# Cable chest press with a selectable weight stack

**Who needs it**
- Gyms and rehabilitation centres whose members press standing or from a wheelchair. Machines with a built-in seat shut these members out.

**Use**
- Presses and flies, with either hand or both, on a path that the user chooses.
- The line of pull should turn as little as possible while the hands move forward.
- At least 200 N at each hand, in steps of at most 12.5 N. One setting serves both hands.
- At least 1.4 m of hand travel, so that users can start well ahead of the machine.
- The lines of the two handles open from narrow to wide, over at least 30° on each side, and lock. The control sits no higher than 1.25 m and needs at most 50 N.

**Place**
- Floor space in use: at most 2.8 m wide and 1.8 m long, at every setting. Height: at most 2.2 m.
- Mass: at most 300 kg.
- A wheelchair backs right up to the machine's front: at least 750 mm clear width at the floor.
- Concrete floors, not always flat; M10 floor anchors are allowed.
- Dry rooms, wiped daily with disinfectant.

**Life and safety**
- 1,000 repetitions a day, 300 days a year, for ten years; a typical repetition moves the hand 0.6 m and back.
- ISO 20957-1 and -2. Moving weights are fenced in, except where the user selects the load.

**Business**
- 200 machines a year.
- Works cost: at most €2,500. One-off tooling: at most €30,000.
- We are a small steel fabricator. Our longest bend is 2.5 m, and we have no moulding shop, so every mould is bought outright.

The designer's answer:

## What the hands ask of the weights

The hand must travel 1.4 m under a height limit of 2.2 m. If the stack rose as far as the hand, the tower would need 1.4 m of rise. The resting stack and its carriage take 0.74 m, and the buffer and overhead pulleys 0.37 m, which makes 2.5 m. The stack must therefore move less than the hand.

I halve the travel twice. Each handle's cable runs round a moving pulley, which goes half as far as the hand. The moving pulleys pull the two ends of one long cable, and the weight carriage hangs in its middle on a pulley. One hand raises the stack by a quarter of its own travel, and both hands raise it by half. Either way, each hand feels a quarter of the weight.

A step of 12.5 N allows 5.1 kg a weight. Steel plates of 310 x 100 x 20 mm weigh 4.52 kg after drilling and give 4.52 x 9.81 / 4 = 11.1 N. Nineteen of them with a carriage of about 8 kg give 230 N at the hand; I design for 235 N. The long cable then carries 470 N. In a fly, where the handle's cable leaves square to its track, the hand also feels up to 470 N.

Two half-size stacks would give the same force for the same plate mass. They would need two carriages, two pairs of guides and two settings, so one stack serves cost and use.

## Letting the pull follow the hand

Rigid press levers would dictate the path and rule out flies. Pulleys fixed behind the user leave the path free, but the line of pull turns as the hand moves away from them. I put the moving pulley on a slider that runs forward beside a level arm. It follows at half the hand's speed, so the line turns less.

The slider's stroke is 807 mm, which gives 1,614 mm at the hand. The slider runs on a 25 mm hardened shaft between ball bearings 1,072 mm apart, so it also rolls towards the pull. A side pull of 470 N at mid-span bends the shaft by 3 mm; a 20 mm shaft would bend by more than 7 mm.

The two cables pull on the slider 129 mm apart on average, and its two linear bearings sit 58 mm apart. In a press each carries 470 x 129 / 58 = 1,045 N. At a rating of 3,800 N over 50 km, that gives (3,800 / 1,045)³ x 50 = 2,400 km. Ten years of presses make 1,800 km. A square side pull adds 235 N, and 1,280 N gives only 1,300 km. The slider then also goes as far as the hand, 3,600 km in ten years, which is more than these bearings last with the full stack.

A sprung keeper with a roller guards the cable on the slider's pulley and swings through 120° with a sideways pull. Pulley pitch diameters are 82 and 108 mm, at least 16 times the 5 mm cable.

## Arms that swing without moving the stack

The arm is a 50 x 100 x 3 mm tube. At the end of the stroke a fly puts about 410 N m on it at the hub. With a section modulus of 14 cm³, that is 29 MPa.

A cable passing 50 mm beside the pivot would change length by some 30 mm over a 36° swing and lift or slacken the stack. I lead it down the pivot axis instead. A through-shaft would block the hub pulley, so the arm turns on two short journals, one above and one below. The lower one has a 14 mm bore for the cable. The two 6005 bearings sit 115 mm apart.

A friction clamp would have to hold 470 N x 0.98 m = 460 N m. A sprung plunger in one of three holes does it positively, at 12°, 30° and 48° from straight ahead. At a radius of 54 mm it takes 8.5 kN, or 77 MPa of shear in its 11.9 mm nose. It also bends: the middle of the hub plate is 9 mm above the barrel, and 8.5 kN x 9 mm makes about 290 MPa in the plunger's 13.95 mm body, and 8.5 kN x 6 mm about 310 MPa at the root of its nose, so it is of 42CrMo4. Ten years of flies also load the sharp root of the nose in fatigue, which has yet to be worked out. Its barrel has a 28 mm head on the deck for this side load. The spring pushes with 21 N at rest and 40 N when withdrawn. A collar in a curved slot ends the swing.

## A tower that is frame and fence at once

A tube frame with separate guards would need both welding and panels. One folded 3 mm shell, 388 mm wide and 1,882 mm long, does both jobs and fits our brake. A 6 mm shell would add about 35 kg and use up nearly the whole mass allowance. I keep 3 mm and weld 15 mm doublers inside, where the arms are screwed on. The floor is 10 mm plate and reaches back almost to the rear flanges, to lead the arms' moment into the base.

The back stays open for assembly. A sheet cover with six screws closes it and stiffens the tower against twist.

## Room for a wheelchair

A central front foot would stand where the wheelchair goes. The base is a bent U of 75 x 100 mm tube with two legs splayed at 30°, which leaves about 830 mm between them at the tower's front. Three feet stand firm on an uneven floor. A one-handed fly can pull sideways with 470 N at about 1.39 m, or 650 N m, so two tabs take M10 anchors.

## Making 200 a year

- **Steel frame, tower and arms:** laser-cut, folded and sawn S235, welded and powder coated. This is our own trade and needs no moulds. Bearing cups are welded into loose plates and bored there; the plates are then welded to the arm tube on mandrels.
- **Weights:** cold-drawn flat bar, sawn and drilled, with bought plastic bushes.
- **Pulleys:** turned aluminium, with seat and shoulder cut in one chucking.
- **Front covers and top cap:** thermoformed ABS. An injection mould for a cover a metre long would strain the tooling budget by itself. Thermoforming asks for 5° of draft, round edges and a skirt to trim.
- **Arm caps and slider covers:** injection moulded; they are small, but their moulds have yet to be priced.
- **Feet, slider bumpers, cable stops and grips:** compression-moulded rubber.
- **Bought:** bearings, clamp collars, rope with swaged studs, hooks, rings and screws. Clamp collars locate the slider shafts, so these need no turned shoulders.

## Order of assembly

The tower is lowered over the base's crossmember and screwed down, and the front covers are screwed on from inside. The pivot bases follow. Each arm, complete with shaft and slider, is lowered onto its journal and closed by the upper bracket. Bumpers, weights and carriage go in from behind, and the guides are dropped through them from the top. The long cable's studs pass up the bare journals before the pivot pulleys are fitted. Then come the handles, the overhead pulleys, the cable tension, the pin, the rear cover and the cap.

## Check against the brief

- **Force and steps:** met in a press; about 230 N and 11.1 N, without friction. In a fly square to the track both double, so the step of 22 N misses the limit there. The carriage must take an extra half weight of 2.26 kg for steps of 11.1 N, added from outside the fence. Hung on the carriage's front, it would sit some 70 mm ahead of the guides. Its 1.55 N m of tilt would press the 39 mm guide bushes on their rods with 40 N at each end; at a friction of 0.2 that adds 8 N at the hand, most of a step. A place in line with the guides, still within reach through the window, has to be worked out. One pin sets both hands.
- **Hand travel:** met in a press, 1,614 mm; missed in a pull square to the track, which has only 807 mm. Reaching 1.4 m would take an arm 0.6 m longer, past the 1.8 m of floor length: does the buyer accept less in flies?
- **Line of pull:** it turns less than from a fixed pulley; to be tested with users.
- **Width settings:** met on a level floor; three over 36°. The knob is 1.10 to 1.13 m high and needs about 40 N, without friction. On a sloping floor the arm leans on the plunger, so the pull there must be measured against the 50 N.
- **Floor space:** met; about 2.55 m wide with the arms wide, and 1.62 m long with them narrow.
- **Height:** met, 1,915 mm.
- **Mass:** met, about 263 kg.
- **Wheelchair bay:** met, about 830 mm at its narrowest.
- **Uneven floor and anchors:** met, by three feet and two tabs.
- **Life:** to be tested. By calculation the linear bearings last ten years of full-stack presses, but not of full-stack flies. The brief asks for 200 N at the hand, though: such flies load each bearing with 1,280 x 200 / 470 = 545 N, and (3,800 / 545)³ x 50 = 17,000 km is far more than the 3,600 km needed.
- **Disinfectant:** to be tested. Wiping takes the grease off the slider shafts, and bare steel would then rust, so they are bought hard-chromed, at some extra cost.
- **Fencing:** met, except at the selector window, as allowed. ISO 20957: to be tested.
- **Cost and tooling:** not costed; parts, labour and moulds must be added up against €2,500 and €30,000 before release. The single stack, the folded tower and the thermoformed covers serve them.

Weak spots, of which I accept only the latch's play and the need for the rear cover:

- The arms are no pull-up bars: about 560 N at the tip brings the pivot bearings to their static rating. Users heavier than 57 kg will hang there, so the pivot's bearings, journals and welds must be sized for them, perhaps with a larger hub.
- A full-stack fly at the end of the stroke loads the lower pivot bearing beyond that rating. The stronger pivot must cure this too, with a larger bearing or with the latch further out.
- The journals have play in their plates, so their welds carry the whole moment. Their strength and fatigue life under the latch's 8.5 kN aren't shown, and need a sum before release.
- The latch leaves 3 to 4 mm of play at the arm's tip.
- The rear cover must be on in use.
- The lowest weight is pinned 185 mm above the floor, a long reach from a wheelchair. Must these users set it unaided? Then the stack has to stand higher, for which the height limit leaves 285 mm.

The model that follows has neither the stronger pivot nor the half weight. These two, the sums and tests still owed above and the buyer's answers on flies and reach hold up its release.

design.py (build123d, millimetres) builds the pieces and their assembly, and ends with product, the parts list, where each made piece names the folder of its shop programs. Its other words: bodies: what moves as one, the first standing still; joins: how the copies of a body hold; joints: a tree, each at 0 in the pose drawn; stops: copies that meet at the end of a range; couples: gears, screws, belts and cables; springs: their two ends; cables: drawn only; order: each copy with the way it comes from, and how far; show: about six seconds of the product at work; yearly: how many are made in a year; spec: the ratings, loads, sizes and flows of such a product; tolerances: datums, sizes and fits that matter, by piece. Part 1 of 3:

FILE: design.py
"""Cable chest press: a weight stack in a tower, two latching arms, and on each a sliding pulley with a strap handle."""
from math import asin, atan2, cos, degrees, hypot, radians, sin, sqrt, tan

from build123d import *


X, Y, Z = Vector(1, 0, 0), Vector(0, 1, 0), Vector(0, 0, 1)
UP = (Align.CENTER, Align.CENTER, Align.MIN)
DOWN = (Align.CENTER, Align.CENTER, Align.MAX)
STRETCH, TIGHT = 0.97, 0.02  # a rubber bore's share of its seat; a bearing seat's interference
CLEAR = {4: 4.5, 5: 5.5, 6: 6.6, 8: 9, 10: 11, 12: 13.5}
TUBE_WALL, TUBE_R = 3, 6
PLATE, THICK_PLATE = 10, 12
RIVNUT_D, RIVNUT_L, RIVNUT_HEAD, RIVNUT_THREAD = 9, 13.5, 0.5, 7  # blind rivet nut M6
SPLAY = 30

# Base
BASE_W, BASE_H = 75, 100
BOW_R, BOW_Y, BOW_STRAIGHT = 281, 111, 365
LEG_L, LEG_MITRE, LEG_END_T = 710, 23, 3
FOOT_L, FOOT_W, FOOT_H, FOOT_SEAT, FOOT_PITCH, FOOT_X = 66, 60, 13, 6, 36, 693
FOOT_SPACER, FOOT_WASHER = (10, 6.4, 5), (18, 6.4, 1.6)
WEAR_T, WEAR_FROM, WEAR_TO, WEAR_SKIRTS = 1.5, -19, 688, (66, 38)
TAPE_L, TAPE_W, TAPE_T = 670, 50, 0.5  # foam tape under each wear cover, which lets it grow along the leg
CROSS_Y = -6
CROSS_L = 2 * (BOW_R - BASE_W / 2 + (BOW_Y - CROSS_Y) * sin(radians(SPLAY))) / cos(radians(SPLAY))
BASE_Z, BASE_TOP = FOOT_H + BASE_H / 2, FOOT_H + BASE_H
PAD_L, PAD_W, PAD_SCREW_X, CLEAT_SCREW_X, CRUSH_D = 320, 50, 135, 40, 20
FLOOR_TAB_X, FLOOR_TAB_W, FLOOR_TAB_REACH = 240, 50, 65  # behind the crossmember, for M10 floor anchors

# Tower
TOWER_W, TOWER_H, TOWER_T, TOWER_CORNER_R, CREASE_R = 388, 1882, 3, 25, 12
FRONT_Y, FRONT_FLAT, FACET = -109, 182, 11
REAR_Y, REAR_LEAN, REAR_V = 152, 2.2, 16
REAR_FLANGE, REAR_T, REAR_SCREW, REAR_SCREW_Z = 34, 1.2, 22, (120, 940, 1760)
TOWER_TOP, INNER_X = FOOT_H + TOWER_H, TOWER_W / 2 - TOWER_T
FLOOR_T, FLOOR_FRONT_Y, FLOOR_DEPTH, DOUBLER_T, SHELF_T, BEAM_H = 10, -65, 195, 15, 8, 100
FLOOR_Z = BASE_TOP + THICK_PLATE
COVER_T, COVER_RISE, COVER_CROWN, COVER_EDGE, FORM_DRAFT = 2.7, 18, 900, 7, 5
SEAM_Z, SEAM_GAP, SEAM_W = 828, 3, 306
COVER_SKIRT, WINDOW_FLOOR = 13, 4  # formed this far past the tower's flat, then trimmed to its front
UPPER_COVER, LOWER_COVER = (1022, 286, 236), (750, 284, 248)  # height from the seam, width half way, width at the end
WINDOW_W, WINDOW_H, WINDOW_Z, WINDOW_R, WINDOW_LIP, LINER_DEPTH, LINER_T = 108, 608, 439, 15, 10, 23, 2.5
WINDOW_DROP = SEAM_Z - SEAM_GAP / 2 - WINDOW_Z
BOSS_D, BOSS_X, BOSS_Z = 14, 74, (170, 460, 770, 900, 1290, 1680)
COVER_GAP = 0.1  # the bosses hold a cover's trimmed rim off the paint
BOSS_L = COVER_GAP + COVER_RISE - COVER_CROWN + sqrt((COVER_CROWN - COVER_T) ** 2 - BOSS_X ** 2)
CAP_T, CAP_H, CAP_LAP, CAP_OVER, CAP_REAR_Y, CAP_EDGE, CAP_RIM, CAP_PANEL = 2.5, 26, 6, 5, 90, 10, 18, 2
CAP_CLIPS = [(x, y) for x in (-145, 145) for y in (-50, 35)]

# Weight stack
WEIGHTS, WEIGHT_L, WEIGHT_W, WEIGHT_T = 19, 310, 100, 20
ROD_D, ROD_X, ROD_TAB_Y, BUMPER_D, BUMPER_H = 19, 83, 28, 52, 40
STACK_Z = FLOOR_Z + FLOOR_T + BUMPER_H
CARRIAGE_Z = STACK_Z + WEIGHTS * WEIGHT_T
CARRIAGE_TOP = CARRIAGE_Z + WEIGHT_T
STEM_D, STEM_TIP, BUSH_D, BUSH_PITCH, BUSH_HEAD, ROD_GAP = 25, 16, 27, 2, 20, 2
WEIGHT_BUSH, WEIGHT_BUSH_HOLE = (25.08, 19.6, 19), 25
STEM_HOLE = 13  # takes up the 0.08 by which each painted weight may be thick or thin
STEM_L = (WEIGHTS + 1) * WEIGHT_T + STEM_TIP
YOKE_W, YOKE_H, YOKE_T, YOKE_TAKE_UP, BUFFER_H = 40, 160, 6, 24, 30
YOKE_PAINT = 0.1  # room on each side for the pulley to pass the coat on its way to the bare faces round the slots
SHIELD_W, SHIELD_H, SHIELD_T, SHIELD_Y, TETHER_EYE = 190, 170, 3, -45, (-80, 115)
PIN_D, PIN_HOLE, PIN_L, PIN_THREAD, PIN_KNOB_D, PIN_KNOB_L, MAGNET_D, MAGNET_T = 10, 10.5, 90, 20, 32, 32, 18, 4
PIN_Z = CARRIAGE_Z - WEIGHT_T / 2

# Pulleys and cables
CABLE_D, SMALL_D, LARGE_D, PULLEY_W, GROOVE_R, GROOVE_DEPTH, GROOVE_FLANK, PULLEY_DISH = 5, 88, 114, 16, 3, 5.5, 15, 2
SMALL_R, LARGE_R = ((d + CABLE_D) / 2 - GROOVE_DEPTH for d in (SMALL_D, LARGE_D))
AXLE_HALF, TRAP_T, TRAP_W, TRAP_GAP, OVERHEAD_Z = 10, 2, 20, 3, 1770
YOKE_FRONT, YOKE_BACK = AXLE_HALF + YOKE_PAINT, AXLE_HALF + TRAP_T + YOKE_PAINT
PULLEY_BEARING, MAIN_BEARING, NOSE_BEARING, LINEAR_BEARING = (15, 32, 9), (25, 47, 12), (35, 47, 10), (25, 40, 58)  # 6002-2RS C3, 6005, 3807, ISO 10285 series 3
AXLE_D, SPACER_D, SPACER_BORE, SPIGOT_L, PULLEY_SHOULDER = 10, 19, 10.2, 4, 1.5
SPACER_TIGHT, KEEPER_BUSH_TIGHT = 0.01, 0.05  # of a steel and an acetal spigot in a pulley's bearing
WASHER_D, WASHER_T, SHOULDER, SHOULDER_BORE = 32, 3, 3, 43
CUP_D, CUP_L = 60, MAIN_BEARING[2] + SHOULDER
CUP_FLOOR = 2.5

# Arm, from its pivot at the height of the tube's middle; y is outward
PIVOT_X, ARM_Z = 319, 1375
ARM_W, ARM_H, ARM_FROM, ARM_TO = 50, 100, 30, 1168
HUB_R, HUB_TAB, HUB_FRONT_X = 70, 100, 88
HUB_Z = ARM_H / 2 + THICK_PLATE
ARM_Y = HUB_R - ARM_W / 2
HUB_COVER_R, HUB_COVER_T, HUB_COVER_END = 67, 1.5, -38
HUB_PIN_D, HUB_PIN_ANGLES = 5, (-50, -120, 120)
HUB_PIN_R = HUB_COVER_R - HUB_COVER_T - HUB_PIN_D / 2
LATCH_R, LATCH_ANGLE, LATCH_STEP, LATCH_D, LATCH_PLAY, STOP_D, STOP_L = 54, 40, 18, 12, 0.1, 14, 19
SWING = LATCH_STEP + 1  # the stops lie a degree past the outer holes
GUIDE_D, GUIDE_Y, GUIDE_Z, GUIDE_LEAD = 25, -56, 14, (0.5, 1.5)
GUIDE_L = ARM_TO + PLATE - HUB_FRONT_X - SHOULDER
END_L, END_W, END_Y, END_R = 172, 106, -10, 40
ARM_CAP_T, ARM_CAP_OVER, ARM_CAP_H, ARM_CAP_CROWN, ARM_CAP_APEX, ARM_CAP_SCREW, MOULD_DRAFT = 3, 5, 50, 400, 25, 25, 1.5
COLLAR_D, COLLAR_L, COLLAR_SHOWS, COLLAR_SLIT, COLLAR_SEAT = 45, 15, 2, 1.6, 6.5  # a stock clamp collar
KEY_NOTCH = 20, 22, 11  # under each bumper, for the head and the key of its collar's screw
EYE_R, EYE_REACH, EYE_HOLE, NOSE_T = 12, 44, 10.2, 12
STUD_D, STUD_L, SLEEVE_D, SLEEVE_L = 12, 35, 16, 45
ANCHOR_X = ARM_TO + PLATE - 2 * CUP_L - WASHER_T
COLLAR_X = HUB_FRONT_X + CUP_L + WASHER_T, ANCHOR_X - WASHER_T

# Pivot base and bracket, from the same point; x is away from the tower
WALL_X = TOWER_W / 2 - PIVOT_X
MOUNT_R, MOUNT_FRONT_Y, BACK_T, SHELL_T = 70, -60, 15, 2
BRACKET_Z, DECK_Z = HUB_Z + WASHER_T, -ARM_H / 2 - CUP_L - 2 * WASHER_T
RIM_Z, KNEE_X, RIM_SLOPE, TRAY_T = -248, -66, 16, 1.5
TRAY_Z = RIM_Z + 3
MOUNT_SCREW_Y, BRACKET_SCREW_Z, DECK_SCREW_Z = (-38, 48), (40, -45), (-105, -162)
TRAY_SCREW_X, WEB_TO, TURN_PULLEYS = -30, -16, [(-SMALL_R, -127), (-110, -194)]
TRAY_SCREW_Y, PULLEY_PORT, BOLT_PORT = (-38, 61), (30, SMALL_D + 12), (55, -182)
JOURNAL_D, JOURNAL_L, JOURNAL_BORE = MAIN_BEARING[0] - 0.03, 25, 14  # a slide fit in the bearings; the cable's stud passes the bore
JOURNAL_BEVEL, JOURNAL_FOOT = 4, 7  # room for the upper and the lower journal's weld
BARREL_D, BARREL_BORE, BARREL_GUIDE, BARREL_TOP, BARREL_L, BARREL_FLOOR, LATCH_PULL = 20, 14, 55, -65, 89, 8, 14
BARREL_HEAD, BARREL_PLAY = 28, 0.05
PLUNGER_BODY, PLUNGER_STEM, LATCH_ROD_D, LATCH_ROD_L, LATCH_THREAD = 40, 30, 6, 140, 12
LATCH_SPRING = {"wire": 1.2, "outer": 12.9, "active_coils": 10, "free_length": 60, "fitted_length": PLUNGER_STEM + LATCH_PULL}
KNOB_D, KNOB_L = 45, 28

# Slider, from its rear face on the guide's axis; y is along the pulley's axle
SLIDER_D, SLIDER_L, NOSE_STEP, NOSE_L, NOSE_BORE, CLIP_X = 56, 126, 2, 19, 28, 5
NOSE_RING, NOSE_CLIP = 39, NOSE_T + 0.5  # the circlip lies in front of the bracket, where its lugs have room
SLIDER_X = COLLAR_X[0] + COLLAR_SHOWS + BUMPER_H
STROKE = COLLAR_X[1] - COLLAR_SHOWS - BUMPER_H - SLIDER_X - SLIDER_L - NOSE_L
SHELF_Z = CARRIAGE_TOP + YOKE_H + YOKE_T + STROKE + BUFFER_H
ROD_L = SHELF_Z + SHELF_T - BASE_TOP - ROD_GAP
SHEAVE_X, SHEAVE_Z = SLIDER_L / 2, -EYE_REACH - SMALL_R
CHEEK_Y, CHEEK_T, CHEEK_R, ARBOR_L, END_FLOAT = 11.75, 4, 47, 10, 0.25
KEEPER_Y, KEEPER_T, KEEPER_R, KEEPER_BORE, ROLLER, ROLLER_D = 9.25, 2, 46, 13, (39, -36), 13
KEEPER_SWING = 120  # the roller gives way until the cable leaves square to the guide
EAR_R = ROLLER_D / 2  # the cable stop bears on roller and ears together
COIL_WIRE, COIL_R, COIL_PITCH, COIL_TURNS, COIL_LEGS, COIL_HOOK, COIL_PRELOAD = 1.4, 13.5, 1.75, 4.25, (26, 24), 16.5, 50
KEEPER_STOP, KEEPER_HOOK = (-20, COIL_R + COIL_WIRE / 2 + 3.5), (COIL_R, -COIL_LEGS[1])
DISH_D, DISH_H, DISH_T = 98, 10.5, 2.5
DISH_Y = CHEEK_Y + CHEEK_T + ARBOR_L

# Handle, from the back of the cable stop
HANDLE_X, HANDLE_Z = SHEAVE_X + ROLLER[0] + EAR_R, SHEAVE_Z + ROLLER[1] + (ROLLER_D + CABLE_D) / 2
BULB_L, BULB_BACK, CABLE_END_D, CABLE_END_L, SET_SCREW_Z = 36, 5, 18, 40, (8, 18)
ROPE_D, ROPE_GRIP = 4, 25  # the cable's bare end
LINK_WIRE, LINK_R, HOOK_L, RING_WIRE, RING_R, RING_LEG = 5, 9, 47, 4, 16.5, 5
HOOK_X = BULB_BACK + CABLE_END_L + 3 + 2 * LINK_R - LINK_WIRE
RING_Z = (LINK_WIRE + RING_WIRE) / 2 - RING_R - RING_LEG
WEBBING_T, HANGER_W, HANGER_L, SECOND_RING, LOOP_W, LOOP_H = 1.5, 25, 186, 155, 20, 93
GRIP_L, GRIP_D, GRIP_END_D, GRIP_END_L, GRIP_PAD_L, CORE_D, CORE_WALL = 150, 33, 42, 16, 46, 28, 1.5


def polar(r, angle):
    return r * cos(radians(angle)), r * sin(radians(angle))


def holes(d, *points):
    """Round holes in the current sketch."""
    with Locations(*points):
        Circle(d / 2, mode=Mode.SUBTRACT)


def curved_slot(start, sweep_angle, width):
    """A slot about the current sketch's origin."""
    with BuildLine() as path:
        CenterArc((0, 0), hypot(*start), degrees(atan2(start[1], start[0])), sweep_angle)
    SlotArc(path.wire(), width, mode=Mode.SUBTRACT)


def rounded(*corners):
    """An outline through (x, y) or (x, y, corner radius)."""
    with BuildSketch() as outline:
        Polygon(*[c[:2] for c in corners], align=None)
        for c in corners:
            if len(c) > 2:
                fillet(outline.vertices().sort_by_distance(c[:2])[0], c[2])
    return outline.sketch


def strip(thickness, radius, *points):
    """The section of bent sheet along its middle line."""
    with BuildSketch() as section:
        with BuildLine():
            FilletPolyline(*points, radius=radius)
        trace(line_width=thickness)
    return section.sketch


def turned(*corners):
    """A round piece about Z through (radius, z) or (radius, z, corner radius)."""
    with BuildPart() as piece:
        with BuildSketch(Plane.XZ):
            add(rounded(*corners))
        revolve(axis=Axis.Z)
    return piece.part


def sleeve(outside, bore, length, start=0):
    return turned((bore / 2, start), (outside / 2, start), (outside / 2, start + length), (bore / 2, start + length))


def tube_section(w, h):
    with BuildSketch() as section:
        RectangleRounded(w, h, TUBE_R)
        RectangleRounded(w - 2 * TUBE_WALL, h - 2 * TUBE_WALL, TUBE_R - TUBE_WALL, mode=Mode.SUBTRACT)
    return section.sketch


# ---- Base

def make_base_bow():
    with BuildPart() as bow:
        with BuildLine() as path:
            arc = CenterArc((0, 0), BOW_R, SPLAY, 180 - 2 * SPLAY)
            first = Line(arc @ 0 - (arc % 0) * BOW_STRAIGHT, arc @ 0)
            Line(arc @ 1, arc @ 1 + (arc % 1) * BOW_STRAIGHT)
        with BuildSketch(Plane(first @ 0, x_dir=Z, z_dir=first % 0)):
            add(tube_section(BASE_H, BASE_W))
        sweep(path=path.wire())
        with Locations([(x, BOW_R, -BASE_H / 2) for x in (-FOOT_PITCH / 2, FOOT_PITCH / 2)]):
            Hole(RIVNUT_D / 2, 2 * TUBE_WALL)
    return bow.part


def make_leg():
    # Butt-welded to the bow under the wear cover, since a bent tube takes no mitre
    with BuildPart() as leg:
        with BuildSketch(Plane.YZ):
            add(tube_section(BASE_W, BASE_H))
        extrude(amount=LEG_L + BASE_H)
        split(bisect_by=Plane((LEG_L, 0, 0), z_dir=X.rotate(Axis.Y, -LEG_MITRE)), keep=Keep.BOTTOM)
        with Locations([(FOOT_X + x, 0, -BASE_H / 2) for x in (-FOOT_PITCH / 2, FOOT_PITCH / 2)]):
            Hole(RIVNUT_D / 2, 2 * TUBE_WALL)
    return leg.part


def make_leg_end():
    with BuildPart() as end:
        with BuildSketch():
            RectangleRounded(BASE_H / cos(radians(LEG_MITRE)), BASE_W, TUBE_R)
        extrude(amount=LEG_END_T)
    return end.part


def make_crossmember():
    with BuildPart() as cross:
        with BuildSketch(Plane.YZ):
            add(tube_section(BASE_W, BASE_H))
        extrude(amount=CROSS_L, both=True)
        for side in (1, -1):
            split(bisect_by=Plane((side * CROSS_L / 2, 0, 0), z_dir=(side * X).rotate(Axis.Z, side * SPLAY)), keep=Keep.BOTTOM)
        with Locations(Plane.XZ), Locations((-CLEAT_SCREW_X, 0), (CLEAT_SCREW_X, 0)):
            Hole(CRUSH_D / 2)
        with Locations((-PAD_SCREW_X, 0, BASE_H / 2), (PAD_SCREW_X, 0, BASE_H / 2)):
            Hole(CLEAR[12] / 2, 2 * TUBE_WALL)
    return cross.part


def make_crush_tube():
    return sleeve(CRUSH_D, CRUSH_D - 2 * TUBE_WALL, BASE_W, -BASE_W / 2)


def make_base_pad():
    with BuildPart() as pad:
        with BuildSketch():
            RectangleRounded(PAD_L, PAD_W, 6)
            holes(12, (-PAD_SCREW_X, 0), (PAD_SCREW_X, 0))
            holes(ROD_D + 0.5, (-ROD_X, -CROSS_Y), (ROD_X, -CROSS_Y))
        extrude(amount=THICK_PLATE)
    return pad.part


def make_floor_tab():
    r = FLOOR_TAB_W / 2
    with BuildPart() as tab:
        with BuildSketch():
            add(rounded((-r, 0), (r, 0), (r, FLOOR_TAB_REACH + r, 20), (-r, FLOOR_TAB_REACH + r, 20)))
            holes(CLEAR[10], (0, FLOOR_TAB_REACH))
        extrude(amount=-PLATE)
    return tab.part


def make_foot():
    with BuildPart() as foot:
        with BuildSketch():
            RectangleRounded(FOOT_L, FOOT_W, 6)
        extrude(amount=FOOT_H, taper=MOULD_DRAFT)
        with Locations([(x, 0, FOOT_H) for x in (-FOOT_PITCH / 2, FOOT_PITCH / 2)]):
            CounterBoreHole(FOOT_SPACER[0] / 2 + 0.2, FOOT_WASHER[0] / 2 + 0.5, FOOT_H - FOOT_SEAT)
    return foot.part


def make_wear_cover():
    middle, top, (deep, shallow) = TAPE_T + WEAR_T / 2, TAPE_T + WEAR_T, WEAR_SKIRTS
    y = BASE_W / 2 + middle
    with BuildPart() as cover:
        with BuildSketch(Plane.YZ.offset(WEAR_FROM)):
            add(strip(WEAR_T, TUBE_R + middle, (-y, -BASE_H), (-y, middle), (y, middle), (y, -BASE_H)))
        extrude(amount=WEAR_TO - WEAR_FROM)
        with BuildSketch(Plane.XZ):
            add(rounded((WEAR_FROM, top), (WEAR_FROM, -deep, 30), (WEAR_TO * 0.6, -deep, 3000), (WEAR_TO, -shallow, 10), (WEAR_TO, top)))
        extrude(amount=BASE_W, both=True, mode=Mode.INTERSECT)
    return cover.part


# ---- Tower

REAR = Pos(0, REAR_Y, FOOT_H) * Rot(X=REAR_LEAN)
FLANGE = Pos((TOWER_W - TOWER_T) / 2, 0) * Rot(Z=-REAR_V)
REAR_SEATS = [Pos(side * (TOWER_W - TOWER_T) / 2, 0, z) * Rot(Z=-side * REAR_V) * Pos(-side * REAR_SCREW, TOWER_T / 2) * Rot(X=-90) for side in (1, -1) for z in REAR_SCREW_Z]
MOUNT_SCREWS = [(y, z) for z in BRACKET_SCREW_Z + DECK_SCREW_Z for y in MOUNT_SCREW_Y]


def tower_front(grow):
    """The corners of the tower's front, left to right, that far outside the shell."""
    x, y = TOWER_W / 2 + grow, FRONT_Y - grow
    corner_y = y + (x - FRONT_FLAT / 2) * tan(radians(FACET))
    return (-x, corner_y), (-FRONT_FLAT / 2, y), (FRONT_FLAT / 2, y), (x, corner_y)

def make_tower_shell():
    x, tight, crease, wide = (TOWER_W - TOWER_T) / 2, 1.5 * TOWER_T, CREASE_R - TOWER_T / 2, TOWER_CORNER_R - TOWER_T / 2
    lip_x, lip_y = polar(REAR_FLANGE, 180 - REAR_V)
    with BuildPart() as shell:
        with BuildSketch():
            add(strip(TOWER_T, (wide, crease, crease, wide), (-x, 60), *tower_front(-TOWER_T / 2), (x, 60)))
        extrude(amount=TOWER_TOP)
        with BuildSketch(Plane(REAR).offset(-FOOT_H)):
            add(strip(TOWER_T, tight, (x, -110), (x, 0), (x + lip_x, lip_y)))
            mirror(about=Plane.YZ)
        extrude(amount=TOWER_TOP + FOOT_H)
        split(bisect_by=Plane.XY.offset(FOOT_H))
        split(bisect_by=Plane.XY.offset(TOWER_TOP), keep=Keep.BOTTOM)
        with BuildSketch(Plane.XZ):
            with Locations((0, WINDOW_Z)):
                RectangleRounded(WINDOW_W + 8, WINDOW_H + 8, WINDOW_R)
            with Locations([(side * BOSS_X, z) for side in (1, -1) for z in BOSS_Z]):
                Circle(CLEAR[4] / 2)
        extrude(amount=TOWER_W, mode=Mode.SUBTRACT)
        with BuildSketch(Plane.YZ):
            with Locations((CROSS_Y, FOOT_H)):
                RectangleRounded(BASE_W + 2, 2 * BASE_H + 2, 3)
            with Locations((0, ARM_Z + TURN_PULLEYS[1][1])):
                RectangleRounded(*PULLEY_PORT, 6)
            with Locations([(y, ARM_Z + z) for y, z in MOUNT_SCREWS]):
                Circle(CLEAR[10] / 2)
        extrude(amount=TOWER_W, both=True, mode=Mode.SUBTRACT)
        with Locations([REAR * seat for seat in REAR_SEATS]):
            Hole(RIVNUT_D / 2, 2 * TOWER_T)
    return shell.part

def make_tower_floor():
    """Runs back to the rear flanges, and with the cleat carries the arms' moment into the crossmember."""
    with BuildPart() as floor:
        with BuildSketch():
            with Locations((0, FLOOR_FRONT_Y)):
                Rectangle(2 * INNER_X, FLOOR_DEPTH, align=(Align.CENTER, Align.MIN))
            holes(CLEAR[12], (-PAD_SCREW_X, CROSS_Y), (PAD_SCREW_X, CROSS_Y))
            holes(ROD_D + 2, (-ROD_X, 0), (ROD_X, 0))
        extrude(amount=FLOOR_T)
    return floor.part


def make_tower_cleat():
    with BuildPart() as cleat:
        with BuildSketch():
            Rectangle(2 * INNER_X, 2 * (FLOOR_Z - BASE_Z) - 30, align=(Align.CENTER, Align.MAX))
            holes(12, (-CLEAT_SCREW_X, BASE_Z - FLOOR_Z), (CLEAT_SCREW_X, BASE_Z - FLOOR_Z))
        extrude(amount=THICK_PLATE)
    return cleat.part


def make_doubler():
    """Carries the twist between bracket and pivot base, and the latch's torque up into the guide shelf."""
    with BuildPart() as doubler:
        with BuildSketch():
            add(rounded((MOUNT_FRONT_Y, RIM_Z - 20, 10), (MOUNT_R, RIM_Z - 20, 10), (MOUNT_R, SHELF_Z - ARM_Z), (MOUNT_FRONT_Y, SHELF_Z - ARM_Z)))
            with Locations((0, TURN_PULLEYS[1][1])):
                RectangleRounded(*PULLEY_PORT, 6, mode=Mode.SUBTRACT)
            holes(CLEAR[10], *MOUNT_SCREWS)
        extrude(amount=DOUBLER_T / 2, both=True)
    return doubler.part


def make_guide_shelf():
    with BuildPart() as shelf:
        with BuildSketch():
            Rectangle(2 * INNER_X, 90)
            for side in (1, -1):
                holes(ROD_D + 0.5, (side * ROD_X, 0))
                holes(8, (side * ROD_X, ROD_TAB_Y))
                holes(18, (side * LARGE_R, 0), (side * (3 * LARGE_R + 3), 0))
            holes(8, (0, 0))
        extrude(amount=SHELF_T)
    return shelf.part


def make_pulley_beam():
    with BuildPart() as beam:
        with BuildSketch():
            Rectangle(2 * INNER_X, BEAM_H)
            holes(10, (-2 * LARGE_R, 0), (2 * LARGE_R, 0))
        extrude(amount=PLATE)
    return beam.part


def make_tower_top():
    left, a, b, right = tower_front(-TOWER_T - 0.3)
    with BuildPart() as top:
        with BuildSketch():
            add(rounded((-INNER_X, 55), (-INNER_X, left[1], TOWER_CORNER_R), a, b, (INNER_X, right[1], TOWER_CORNER_R), (INNER_X, 55)))
            holes(ROD_D + 7, (-ROD_X, 0), (ROD_X, 0))
            holes(7, *CAP_CLIPS)
        extrude(amount=-TOWER_T)
    return top.part


def make_rear_cover():
    edge = (FLANGE * Pos(-6, (TOWER_T + REAR_T) / 2 + RIVNUT_HEAD)).position
    with BuildPart() as cover:
        with BuildSketch(Plane.XY.offset(2)):
            add(strip(REAR_T, 3, (edge.X, edge.Y), (0, edge.Y + edge.X * tan(radians(REAR_V))), (-edge.X, edge.Y)))
        extrude(amount=TOWER_H - 4)
        with Locations(REAR_SEATS), Locations((0, 0, RIVNUT_HEAD + REAR_T)):
            Hole(CLEAR[6] / 2, 2 * REAR_T)
    return cover.part


def cover_body(sizes, inset):
    """The crowned body of a front cover, from the seam; inset gives the room inside it."""
    height, waist, end = sizes
    with BuildPart() as body:
        with BuildSketch(Plane.XY.offset(-COVER_SKIRT)) as outline:
            with BuildLine():
                ThreePointArc((SEAM_W / 2, 0), (waist / 2, height / 2), (end / 2, height))
                mirror(about=Plane.YZ)
                Line((-SEAM_W / 2, 0), (SEAM_W / 2, 0))
                Line((-end / 2, height), (end / 2, height))
            make_face()
            for y, r in ((0, 8), (height, 25)):
                fillet([v for v in outline.vertices() if abs(v.Y - y) < 0.1], r)
            offset(amount=COVER_SKIRT * tan(radians(FORM_DRAFT)) - inset)
        extrude(amount=COVER_SKIRT + COVER_RISE + 2, taper=FORM_DRAFT)
        with Locations((0, height / 2, COVER_RISE - COVER_CROWN)):
            Cylinder(COVER_CROWN - inset, 2 * height, rotation=(90, 0, 0), mode=Mode.INTERSECT)
        fillet(body.faces().sort_by(Axis.Z)[-1].edges(), COVER_EDGE - inset)
        if sizes == LOWER_COVER:
            flare = inset + (COVER_RISE + 2) * tan(radians(FORM_DRAFT))
            with BuildSketch(Plane.XY.offset(COVER_RISE + 2)), Locations((0, WINDOW_DROP)):
                RectangleRounded(WINDOW_W + 2 * flare, WINDOW_H + 2 * flare, WINDOW_R + flare)
            extrude(amount=-WINDOW_FLOOR - COVER_RISE - 2, taper=FORM_DRAFT, mode=Mode.SUBTRACT)
            fillet(body.faces().filter_by(GeomType.CYLINDER).sort_by(SortBy.AREA)[-1].inner_wires()[0].edges(), WINDOW_LIP - inset)
    return body.part


def behind_cover():
    """The tower's front, to which a cover's rim is trimmed."""
    with BuildPart() as tower:
        with BuildSketch(Plane.XZ):
            Polygon(*[(x, FRONT_Y - y) for x, y in tower_front(0)[::-1]], align=None)
        extrude(amount=TOWER_H, both=True)
    return tower.part


def make_front_cover(sizes):
    with BuildPart() as cover:
        add(cover_body(sizes, 0))
        add(cover_body(sizes, COVER_T), mode=Mode.SUBTRACT)
        add(behind_cover(), mode=Mode.SUBTRACT)
    return cover.part


def make_upper_cover():
    return make_front_cover(UPPER_COVER)


def make_lower_cover():
    return make_front_cover(LOWER_COVER)


def make_window_liner():
    """Open at the top, where the pin's knob rises past it."""
    # The deep part of the window is a band cemented to the cover
    x, y, top = (WINDOW_W + LINER_T) / 2, (WINDOW_H + LINER_T) / 2, WINDOW_H / 2 - WINDOW_R
    with BuildPart() as liner:
        with BuildSketch():
            add(strip(LINER_T, WINDOW_R + LINER_T / 2, (x, top), (x, -y), (-x, -y), (-x, top)))
        extrude(amount=-LINER_DEPTH)
    return liner.part


def make_cover_boss():
    with BuildPart() as boss:
        add(sleeve(BOSS_D, 3.4, 2 * BOSS_L))
        split(bisect_by=Plane((0, 0, BOSS_L - 0.03), z_dir=(BOSS_X, 0, COVER_CROWN)), keep=Keep.BOTTOM)
    return boss.part


def cap_body(inset):
    left, a, b, right = tower_front(CAP_OVER)
    x, r = right[0], TOWER_CORNER_R + CAP_OVER
    plan = rounded((*left, r), (*a, r), (*b, r), (*right, r), (x, CAP_REAR_Y, 25), (0, CAP_REAR_Y + x * tan(radians(REAR_V)), 40), (-x, CAP_REAR_Y, 25))
    with BuildPart() as body:
        with BuildSketch():
            add(plan)
            if inset:
                offset(amount=-inset)
        extrude(amount=CAP_H - inset, taper=FORM_DRAFT)
        fillet(body.faces().sort_by(Axis.Z)[-1].edges(), CAP_EDGE - inset)
        with BuildSketch(Plane.XY.offset(CAP_H - inset)):
            add(plan)
            offset(amount=inset * 0.4 - CAP_RIM)
        extrude(amount=-CAP_PANEL, taper=45, mode=Mode.SUBTRACT)
    return body.part


def make_top_cap():
    with BuildPart() as cap:
        add(cap_body(0))
        add(cap_body(CAP_T), mode=Mode.SUBTRACT)
    return cap.part


# ---- Weight stack

def make_weight_guide():
    return turned((0, 0), (ROD_D / 2 - GUIDE_LEAD[0], 0), (ROD_D / 2, GUIDE_LEAD[1]), (ROD_D / 2, ROD_L), (4, ROD_L), (4, ROD_L - 18), (0, ROD_L - 18))


def make_guide_tab():
    with BuildPart() as tab:
        with BuildSketch():
            SlotCenterPoint((0, ROD_TAB_Y / 2), (0, 0), 26)
            holes(CLEAR[8], (0, 0), (0, ROD_TAB_Y))
        extrude(amount=TOWER_T)
    return tab.part


def make_stack_bumper():
    return sleeve(BUMPER_D, ROD_D, BUMPER_H)


def stack_plate(rod_hole, stem_hole):
    """Of cold-drawn flat bar, which runs up to 0.13 thin; a weight's thin coat of paint brings it to size."""
    with BuildPart() as plate:
        Box(WEIGHT_L, WEIGHT_W, WEIGHT_T)
        fillet(plate.edges().filter_by(Axis.X), 1)
        with Locations((-ROD_X, 0), (ROD_X, 0)):
            Hole(rod_hole / 2)
        Hole(stem_hole / 2)
        with Locations(Rot(X=90)):
            Hole(PIN_HOLE / 2)
    return plate.part


def make_weight():
    return stack_plate(WEIGHT_BUSH_HOLE, STEM_D + 9)


def make_carriage_plate():
    return stack_plate(BUSH_D, STEM_D)


def make_stem():
    with BuildPart() as stem:
        add(turned((0, 0), (STEM_D / 2, 0), (STEM_D / 2, 15 - STEM_L), (6, -STEM_L), (0, -STEM_L)))
        with Locations([Pos(Z=-(k + 0.5) * WEIGHT_T) * Rot(X=90) for k in range(WEIGHTS + 1)]):
            Hole(STEM_HOLE / 2)
    return stem.part


def make_yoke_plate():
    with BuildPart() as plate:
        with BuildSketch():
            Rectangle(YOKE_W, YOKE_H)
            SlotCenterToCenter(YOKE_TAKE_UP - 0.5, 10.5, rotation=90, mode=Mode.SUBTRACT)
        extrude(amount=YOKE_T)
    return plate.part


def make_yoke_cap():
    with BuildPart() as cap:
        with BuildSketch():
            RectangleRounded(YOKE_W, YOKE_FRONT + YOKE_BACK + YOKE_T, 2)
        extrude(amount=YOKE_T)
    return cap.part


def make_shield():
    with BuildPart() as shield:
        with BuildSketch():
            add(rounded((-SHIELD_W / 2, 0), (SHIELD_W / 2, 0), (SHIELD_W / 2, SHIELD_H, 6), (-SHIELD_W / 2, SHIELD_H, 6)))
            holes(7, TETHER_EYE)
        extrude(amount=SHIELD_T)
    return shield.part


def make_guide_bush():
    """Screwed into the carriage plate, M27 x 2."""
    bore, r, relief, end = (ROD_D + 0.3) / 2, BUSH_D / 2, -2 * BUSH_PITCH, 1 - WEIGHT_T
    return turned((bore, end), (r - 1.5, end), (r, end + 1.5), (r, relief), (r - 1.5, relief), (r - 1.5, 0), (18, 0), (18, BUSH_HEAD - 1), (17, BUSH_HEAD), (bore, BUSH_HEAD))


def make_weight_pin():
    r = PIN_D / 2
    return turned((0, -PIN_L), (r - 1.5, -PIN_L), (r, 4 - PIN_L), (r, 0), (r - 0.5, 0), (r - 0.5, MAGNET_T), (3, MAGNET_T), (3, MAGNET_T + 3), (4, MAGNET_T + 3), (4, MAGNET_T + PIN_THREAD - 1), (3, MAGNET_T + PIN_THREAD), (0, MAGNET_T + PIN_THREAD))


def make_pin_knob():
    r, top, bore = PIN_KNOB_D / 2, PIN_KNOB_L - MAGNET_T, PIN_THREAD + 2
    return turned((4, 0), (MAGNET_D / 2, 0), (MAGNET_D / 2, 14, 2), (r, top - 9, 2), (r, top, 4), (0, top), (0, bore), (4, bore))


# ---- Pulleys

def make_pulley(d):
    """The bearing is pressed in from above, down to the shoulder."""
    r, w, seat = d / 2, PULLEY_W / 2, (PULLEY_BEARING[1] - TIGHT) / 2
    web, floor = w - PULLEY_DISH, -PULLEY_BEARING[2] / 2
    with BuildPart() as pulley:
        add(turned((seat - PULLEY_SHOULDER, -web), (r - 14, -web), (r - 12, -w), (r - 0.5, -w), (r, 0.5 - w), (r, w - 0.5), (r - 0.5, w), (r - 12, w), (r - 14, web), (seat + 0.5, web), (seat, web - 1), (seat, floor), (seat - PULLEY_SHOULDER, floor)))
        apex = r - GROOVE_DEPTH + GROOVE_R - GROOVE_R / sin(radians(GROOVE_FLANK))
        mouth = (r + 1 - apex) * tan(radians(GROOVE_FLANK))
        add(turned((apex, 0, GROOVE_R), (r + 1, -mouth), (r + 1, mouth)), mode=Mode.SUBTRACT)
    return pulley.part


def make_small_pulley():
    return make_pulley(SMALL_D)


def make_large_pulley():
    return make_pulley(LARGE_D)


def spigot(tight):
    """The corners of a spacer's inner end, which is pressed into a pulley's bearing and stays with it."""
    r, face = (PULLEY_BEARING[0] + tight) / 2, PULLEY_BEARING[2] / 2
    tip = face - SPIGOT_L
    return (SPACER_BORE / 2, tip), (r - 0.3, tip), (r, tip + 0.6), (r, face), (SPACER_D / 2, face)


def make_pulley_spacer():
    return turned(*spigot(SPACER_TIGHT), (SPACER_D / 2, AXLE_HALF), (SPACER_BORE / 2, AXLE_HALF))


def make_trap(d, dual=False):
    x, top, tip = d / 2 + TRAP_GAP + TRAP_T / 2, TRAP_T / 2, -AXLE_HALF - PULLEY_W / 2
    with BuildPart() as trap:
        with BuildSketch(Plane.XZ):
            add(strip(TRAP_T, 1.5 * TRAP_T, *([(-x, tip), (-x, top)] if dual else [(-15, top)]), (x, top), (x, tip)))
        extrude(amount=TRAP_W / 2, both=True)
        Hole(CLEAR[10] / 2)
    return trap.part


def make_small_trap():
    return make_trap(SMALL_D)


def make_large_trap():
    return make_trap(LARGE_D)


def make_dual_trap():
    return make_trap(LARGE_D, dual=True)


# ---- Pivot base and bracket

LATCH, STOP = polar(LATCH_R, 180 + LATCH_ANGLE), polar(LATCH_R, 180 - LATCH_ANGLE)
BACK_X, WEB_Y = WALL_X + BACK_T / 2, -AXLE_HALF - PLATE / 2
SLOPE = Pos(KNEE_X, 0, TRAY_Z) * Rot(Y=-RIM_SLOPE)
TRAY_SEATS = [*(Pos(BACK_X, y, TRAY_Z - TRAY_T) * Rot(X=180) for y in TRAY_SCREW_Y), SLOPE * Pos(TRAY_SCREW_X - KNEE_X, WEB_Y, -TRAY_T) * Rot(X=180)]


def mount_plan(inset, back=WALL_X):
    """The outline of pivot base and bracket: round the pivot, and narrowing at the front to the tower's flat side."""
    r, corner = MOUNT_R - inset, (back, MOUNT_FRONT_Y + inset)
    with BuildSketch() as plan:
        with BuildLine():
            touch = polar(r, degrees(atan2(corner[1], corner[0])) + degrees(atan2(sqrt(hypot(*corner) ** 2 - r * r), r)))
            ThreePointArc((0, r), (r, 0), touch)
            Polyline(touch, corner, (back, r), (0, r))
        make_face()
    return plan.sketch


def make_bracket_top():
    with BuildPart() as top:
        with BuildSketch():
            add(mount_plan(0))
            holes(GUIDE_D + 0.2, (0, 0))
        extrude(amount=PLATE / 2, both=True)
    return top.part


def make_bracket_back():
    with BuildPart() as back:
        with BuildSketch():
            Polygon((MOUNT_FRONT_Y, DECK_Z), (MOUNT_R, DECK_Z), (MOUNT_R, BRACKET_Z), (MOUNT_FRONT_Y, BRACKET_Z), align=None)
            holes(10, *MOUNT_SCREWS[:4])
        extrude(amount=BACK_T / 2, both=True)
    return back.part


def make_upper_journal():
    """Its bevel is filled with weld, and dressed flush with the bracket."""
    r = JOURNAL_D / 2
    return turned((0, -JOURNAL_L), (r - 0.5, -JOURNAL_L), (r, 1 - JOURNAL_L), (r, -JOURNAL_BEVEL), (r - JOURNAL_BEVEL, 0), (0, 0))


def make_lower_journal():
    """Its foot stands out under the deck, for a 5 mm fillet weld all round."""
    r, bore, foot, top = JOURNAL_D / 2, JOURNAL_BORE / 2, -JOURNAL_FOOT, PLATE + 2 * WASHER_T + MAIN_BEARING[2]
    return turned((bore + 1, foot), (r - 0.5, foot), (r, foot + 0.5), (r, top - 1), (r - 0.5, top), (bore + 1, top), (bore, top - 1), (bore, foot + 1))


def make_pivot_deck():
    with BuildPart() as deck:
        with BuildSketch():
            add(mount_plan(SHELL_T))
            holes(GUIDE_D + 0.2, (0, 0))
            holes(BARREL_D + 0.3, LATCH)
            holes(8, STOP)
        extrude(amount=PLATE / 2, both=True)
    return deck.part


def make_pivot_back():
    front, rear, top, port = MOUNT_FRONT_Y + SHELL_T, MOUNT_R - SHELL_T, DECK_Z - PLATE, TURN_PULLEYS[1][1] + SMALL_D / 2 + 6
    with BuildPart() as back:
        with BuildSketch():
            add(rounded((front, TRAY_Z), (-AXLE_HALF - PLATE, TRAY_Z), (-AXLE_HALF - PLATE, port), (24, port, 8), (24, BOLT_PORT[1]), (*BOLT_PORT, 3), (BOLT_PORT[0], TRAY_Z), (rear, TRAY_Z), (rear, top), (front, top)))
            holes(10, *MOUNT_SCREWS[4:])
            holes(16, (-AXLE_HALF - PLATE, TURN_PULLEYS[1][1]))  # room for the pulley bolt's tip
        extrude(amount=BACK_T / 2, both=True)
        with Locations([Pos(y, TRAY_Z) * Rot(X=90) for y in TRAY_SCREW_Y]):
            Hole(2.5, 12)
    return back.part


def make_pivot_web():
    top, port = DECK_Z - PLATE, TURN_PULLEYS[1][1] + SMALL_D / 2 + 6
    with BuildPart() as web:
        with BuildSketch():
            Polygon((WALL_X, TRAY_Z), (KNEE_X, TRAY_Z), (WEB_TO, TRAY_Z + (WEB_TO - KNEE_X) * tan(radians(RIM_SLOPE))), (WEB_TO, top), (WALL_X + BACK_T, top), (WALL_X + BACK_T, port), (WALL_X, port), align=None)
            holes(10, *TURN_PULLEYS)
        extrude(amount=PLATE / 2, both=True)
        with Locations(Rot(X=-90) * Pos(Y=-WEB_Y) * TRAY_SEATS[2]):
            Hole(2.5, 12 + TRAY_T)
    return web.part


def make_right_shell():
    with BuildPart() as block:
        with BuildSketch(Plane.XY.offset(DECK_Z)):
            add(mount_plan(0))
        extrude(amount=RIM_Z - DECK_Z)
        split(bisect_by=Plane(Pos(Z=RIM_Z - TRAY_Z) * SLOPE))
    with BuildPart() as shell:
        add(Solid.thicken(Shell([f for f in block.faces() if abs(f.normal_at().Z) < 0.01 and f.normal_at().X > -0.9]), -SHELL_T))
    return shell.part


def make_left_shell():
    return mirror(make_right_shell(), about=Plane.XZ)

def make_right_tray():
    """Slotted, so that it comes off past the latch rod."""
    knee = Vector(KNEE_X + TRAY_T / 2 * tan(radians(RIM_SLOPE / 2)), TRAY_Z - TRAY_T / 2)
    pivot = Plane(SLOPE * Pos(-KNEE_X / cos(radians(RIM_SLOPE)) + 2, 0))
    with BuildPart() as tray:
        with BuildSketch(Plane.XZ):
            add(strip(TRAY_T, 1.5 * TRAY_T, (WALL_X + 0.5, knee.Y), knee, knee + Vector(polar(3 * MOUNT_R, RIM_SLOPE))))
        extrude(amount=MOUNT_R, both=True)
        with BuildSketch(pivot):
            add(mount_plan(SHELL_T + 1, WALL_X - 15))
        extrude(amount=MOUNT_R, both=True, mode=Mode.INTERSECT)
        with Locations(*TRAY_SEATS):
            Hole(CLEAR[5] / 2, 2 * TRAY_T)
        with BuildSketch(Plane(SLOPE * Pos((LATCH[0] - KNEE_X) / cos(radians(RIM_SLOPE)), LATCH[1]))):
            SlotCenterPoint((0, -MOUNT_R / 2), (0, 0), LATCH_ROD_D + 5)
        extrude(amount=2 * TRAY_T, both=True, mode=Mode.SUBTRACT)
    return tray.part


def make_left_tray():
    return mirror(make_right_tray(), about=Plane.XZ)


def make_latch_barrel():
    """Its head stands on the deck, and carries the arm's side load."""
    r, bore, rod, floor = BARREL_D / 2, BARREL_BORE / 2, LATCH_ROD_D / 2 + 0.25, BARREL_FLOOR - BARREL_L
    head, deck = BARREL_HEAD / 2, DECK_Z - BARREL_TOP
    return turned((bore, 0), (head - 0.5, 0), (head, -0.5), (head, deck), (r, deck), (r, -BARREL_L), (rod, -BARREL_L), (rod, floor), (bore - 0.25, floor), (bore - 0.25, -BARREL_GUIDE), (bore, -BARREL_GUIDE))


def make_latch_plunger():
    """From its shoulder, which the spring holds against the hub plate."""
    nose, body, rod, end = (LATCH_D - LATCH_PLAY) / 2, (BARREL_BORE - BARREL_PLAY) / 2, LATCH_ROD_D / 2, -PLUNGER_BODY - PLUNGER_STEM
    return turned((0, THICK_PLATE), (nose - 1, THICK_PLATE), (nose, THICK_PLATE - 2), (nose, 0), (body, 0), (body, -PLUNGER_BODY), (5, -PLUNGER_BODY), (5, end), (rod, end), (rod, end + LATCH_THREAD + 3), (0, end + LATCH_THREAD + 3))


def make_latch_rod():
    return turned((0, 0), (LATCH_ROD_D / 2, 0), (LATCH_ROD_D / 2, -LATCH_ROD_L), (0, -LATCH_ROD_L))

def make_latch_spring():
    return sleeve(LATCH_SPRING["outer"], LATCH_SPRING["outer"] - 2 * LATCH_SPRING["wire"], LATCH_SPRING["fitted_length"])


def make_latch_knob():
    r, rod, bore = KNOB_D / 2, LATCH_ROD_D / 2, LATCH_THREAD + 3
    return turned((rod, 0), (8, 0), (8, 10, 3), (r, KNOB_L - 10, 2), (r, KNOB_L, 5), (0, KNOB_L), (0, bore), (rod, bore))


def make_stop_collar():
    return sleeve(STOP_D, 8.2, STOP_L)


# ---- Arm

LATCH_IN_ARM, STOP_IN_ARM = 270 - SPLAY + LATCH_ANGLE, 270 - SPLAY - LATCH_ANGLE


def make_arm_tube():
    with BuildPart() as tube:
        with BuildSketch(Plane.YZ.offset(ARM_FROM)):
            add(tube_section(ARM_W, ARM_H))
        extrude(amount=ARM_TO - ARM_FROM)
        with Locations(Pos(SMALL_R, -ARM_W / 2) * Rot(X=90)):
            Hole(CLEAR[10] / 2, 2 * TUBE_WALL)
    return tube.part


def make_hub_plate(latching=False):
    with BuildPart() as plate:
        with BuildSketch():
            Circle(HUB_R)
            add(rounded((0, -10), (HUB_TAB, -10, 6), (HUB_TAB, HUB_R, 6), (0, HUB_R)))
            holes(CUP_D + 0.3, (0, 0))
            holes(HUB_PIN_D, *[polar(HUB_PIN_R, a) for a in HUB_PIN_ANGLES])
            if latching:
                holes(LATCH_D, *[polar(LATCH_R, LATCH_IN_ARM + k * LATCH_STEP) for k in (-1, 0, 1)])
                reach = SWING - degrees(0.3 / LATCH_R)
                curved_slot(polar(LATCH_R, STOP_IN_ARM - reach), 2 * reach, STOP_D + 0.6)
        extrude(amount=THICK_PLATE / 2, both=True)
    return plate.part


def make_latch_plate():
    return make_hub_plate(latching=True)


def make_hub_front():
    tube, tip, z = HUB_R - ARM_W, END_Y - END_L / 2, ARM_H / 2
    with BuildPart() as plate:
        with BuildSketch():
            add(rounded((tube, -z), (tube, z), (12, z), (12, 28, 3), (-20, 28, 3), (-20, z), (tip, z, END_R - 4), (tip, -z, END_R - 4)))
            holes(CUP_D + 0.3, (GUIDE_Y, GUIDE_Z))
        extrude(amount=PLATE / 2, both=True)
    return plate.part


def make_hub_lug():
    with BuildPart() as lug:
        with BuildSketch():
            RectangleRounded(44, 40, 3, align=(Align.MIN, Align.CENTER))
            holes(10, (SMALL_R - ARM_FROM + 4, 0))
        extrude(amount=PLATE)
    return lug.part


def end_outline(grow):
    x, y = END_L / 2 + grow, END_W / 2 + grow
    return rounded((END_Y - x, -y, END_R + grow), (END_Y + x, -y, 6 + grow), (END_Y + x, y, 6 + grow), (END_Y - x, y, END_R + grow))


def make_end_plate():
    with BuildPart() as plate:
        with BuildSketch():
            add(end_outline(0))
            holes(CUP_D + 0.3, (GUIDE_Y, GUIDE_Z))
            holes(CLEAR[5], (0, -ARM_CAP_SCREW), (0, ARM_CAP_SCREW))
        extrude(amount=PLATE / 2, both=True)
    return plate.part


def make_bearing_cup():
    r, seat, bore = CUP_D / 2, (MAIN_BEARING[1] - TIGHT) / 2, SHOULDER_BORE / 2
    return turned((bore, 0), (r, 0), (r, CUP_L - 0.5), (r - 0.5, CUP_L), (seat + 0.5, CUP_L), (seat, CUP_L - 1), (seat, SHOULDER), (bore, SHOULDER))


def make_blind_cup():
    """At the hub end of the slider guide, which its floor keeps from walking out."""
    with BuildPart() as cup:
        add(make_bearing_cup())
        Cylinder(CUP_D / 2, CUP_FLOOR, align=UP)
    return cup.part


def make_hub_cover():
    r = HUB_COVER_R - HUB_COVER_T / 2
    with BuildPart() as cover:
        with BuildSketch():
            with BuildLine():
                Line((ARM_FROM - 1, r), (0, r))
                arc = CenterArc((0, 0), r, 90, 270 + HUB_COVER_END)
                corner = arc @ 1 + (arc % 1) * 6
                FilletPolyline(arc @ 1, corner, (HUB_FRONT_X - 2, corner.Y), radius=5)
            trace(line_width=HUB_COVER_T)
        extrude(amount=ARM_H / 2 - 0.5, both=True)
    return cover.part


def arm_cap_body(inset):
    with BuildPart() as body:
        with BuildSketch():
            add(end_outline(ARM_CAP_OVER - inset))
        extrude(amount=ARM_CAP_H + 1, taper=MOULD_DRAFT)
        with Locations((ARM_CAP_APEX, 0, ARM_CAP_H - ARM_CAP_CROWN)):
            Cylinder(ARM_CAP_CROWN - inset, 2 * END_W, rotation=(90, 0, 0), mode=Mode.INTERSECT)
        fillet(body.faces().sort_by(Axis.Z)[-1].edges(), 8 - inset)
    return body.part


def make_arm_cap():
    with BuildPart() as cap:
        add(arm_cap_body(0))
        add(arm_cap_body(ARM_CAP_T), mode=Mode.SUBTRACT)
        with Locations((0, -ARM_CAP_SCREW, PLATE), (0, ARM_CAP_SCREW, PLATE)):
            Cone(5, 5.5, ARM_CAP_H - PLATE - 2, align=UP)
            fillet(cap.edges(Select.NEW), 1)
            Cone(3, 2.7, ARM_CAP_H - PLATE - 4, align=UP, mode=Mode.SUBTRACT)
    return cap.part


def make_slider_guide():
    """Shafting 25 g6, a slide fit in the ball bearings; sold ground, induction hardened to 60 HRC and hard-chromed."""
    r = GUIDE_D / 2
    return turned((0, 0), (r - GUIDE_LEAD[0], 0), (r, GUIDE_LEAD[1]), (r, GUIDE_L - GUIDE_LEAD[1]), (r - GUIDE_LEAD[0], GUIDE_L), (0, GUIDE_L))


def make_slider_bumper():
    r, bore, seat, pocket = BUMPER_D / 2, GUIDE_D / 2 + 0.25, COLLAR_D * STRETCH / 2, COLLAR_L - COLLAR_SHOWS
    with BuildPart() as bumper:
        add(turned((seat, 0), (r, 0), (r, BUMPER_H, 1.5), (bore, BUMPER_H), (bore, pocket), (seat, pocket)))
        with Locations((r, 0)):
            Box(*KEY_NOTCH, align=UP, mode=Mode.SUBTRACT)
    return bumper.part


def cable_bracket(thickness, seat, eye):
    """A bearing's housing with an eye for a cable's stud; the seat opens downward."""
    with BuildPart() as bracket:
        with BuildSketch():
            Circle(CUP_D / 2)
            lean = degrees(atan2(CUP_D / 2 - EYE_R, sqrt(EYE_REACH ** 2 - (CUP_D / 2 - EYE_R) ** 2)))
            flank = Vector(polar(CUP_D / 2, 90 - lean)), Vector(polar(EYE_R, 90 - lean)) + (EYE_REACH, 0)
            Polygon(*flank[::-1], *[(p.X, -p.Y) for p in flank], align=None)
            with Locations((EYE_REACH, 0)):
                Circle(EYE_R)
            holes(SHOULDER_BORE, (0, 0))
            holes(eye, (EYE_REACH, 0))
        extrude(amount=thickness)
        Cylinder((MAIN_BEARING[1] - TIGHT) / 2, seat, align=UP, mode=Mode.SUBTRACT)
    return bracket.part


def make_anchor_bracket():
    return cable_bracket(CUP_L, MAIN_BEARING[2], 10)


def make_nose_bracket():
    """Its eye is plain, so that the reeved cable goes in without being twisted."""
    return cable_bracket(NOSE_T, NOSE_BEARING[2], EYE_HOLE)


def make_cable_cover():
    return sleeve(SLEEVE_D, STUD_D * STRETCH, SLEEVE_L)


# ---- Slider

def make_slider_tube():
    r, seat, nose, bore, floor = SLIDER_D / 2, LINEAR_BEARING[1] / 2, NOSE_BEARING[0] / 2, NOSE_BORE / 2, CLIP_X + 2 * LINEAR_BEARING[2]
    step, tip = SLIDER_L + NOSE_STEP, SLIDER_L + NOSE_L
    with BuildPart() as tube:
        add(turned((seat + 0.5, 0), (r - 1, 0), (r, 1), (r, SLIDER_L - 1), (r - 1, SLIDER_L), (NOSE_RING / 2, SLIDER_L), (NOSE_RING / 2, step), (nose, step), (nose, tip - 1), (nose - 0.5, tip), (bore, tip), (bore, floor), (seat, floor), (seat, 1)))
        add(sleeve(42.5, 30, 2, CLIP_X - 2), mode=Mode.SUBTRACT)  # groove to DIN 472 40
        add(sleeve(40, 33, 1.6, step + NOSE_CLIP), mode=Mode.SUBTRACT)  # groove to DIN 471 35
    return tube.part


def make_nose_spacer():
    return sleeve(NOSE_RING, NOSE_BEARING[0] + 0.2, NOSE_CLIP - NOSE_BEARING[2], NOSE_BEARING[2])


def make_cheek():
    x, top = SLIDER_L / 2 - 2, -sqrt((SLIDER_D / 2) ** 2 - CHEEK_Y ** 2) - SHEAVE_Z
    touch = polar(CHEEK_R, degrees(atan2(top, x) - atan2(sqrt(x * x + top * top - CHEEK_R ** 2), CHEEK_R)))
    with BuildPart() as cheek:
        with BuildSketch():
            with BuildLine():
                Polyline(touch, (x, top), (-x, top), (-touch[0], touch[1]))
                ThreePointArc(touch, (0, -CHEEK_R), (-touch[0], touch[1]))
            make_face()
            holes(10.2, (0, 0))
            holes(4, KEEPER_STOP)
            curved_slot(KEEPER_HOOK, -KEEPER_SWING, CHEEK_T)
        extrude(amount=CHEEK_T / 2, both=True)
    return cheek.part


def make_keeper_plate():
    reach, angle = hypot(*ROLLER), degrees(atan2(ROLLER[1], ROLLER[0]))
    with BuildPart() as plate:
        with BuildSketch():
            Circle(KEEPER_R)
            SlotCenterPoint(polar(reach / 2, angle), ROLLER, 2 * EAR_R)
            holes(KEEPER_BORE + 0.3, (0, 0))
            holes(CLEAR[4], ROLLER)
            holes(COIL_WIRE + 0.2, KEEPER_HOOK)
            spare = degrees(0.5 / hypot(*KEEPER_STOP))
            curved_slot(tuple(Vector(KEEPER_STOP).rotate(Axis.Z, spare))[:2], KEEPER_SWING - 2 * spare, 5)
        extrude(amount=KEEPER_T / 2, both=True)
    return plate.part


def make_keeper_bush():
    step, top = KEEPER_Y - END_FLOAT, CHEEK_Y - END_FLOAT
    return turned(*spigot(KEEPER_BUSH_TIGHT), (SPACER_D / 2, step), (KEEPER_BORE / 2, step), (KEEPER_BORE / 2, top), (SPACER_BORE / 2, top))
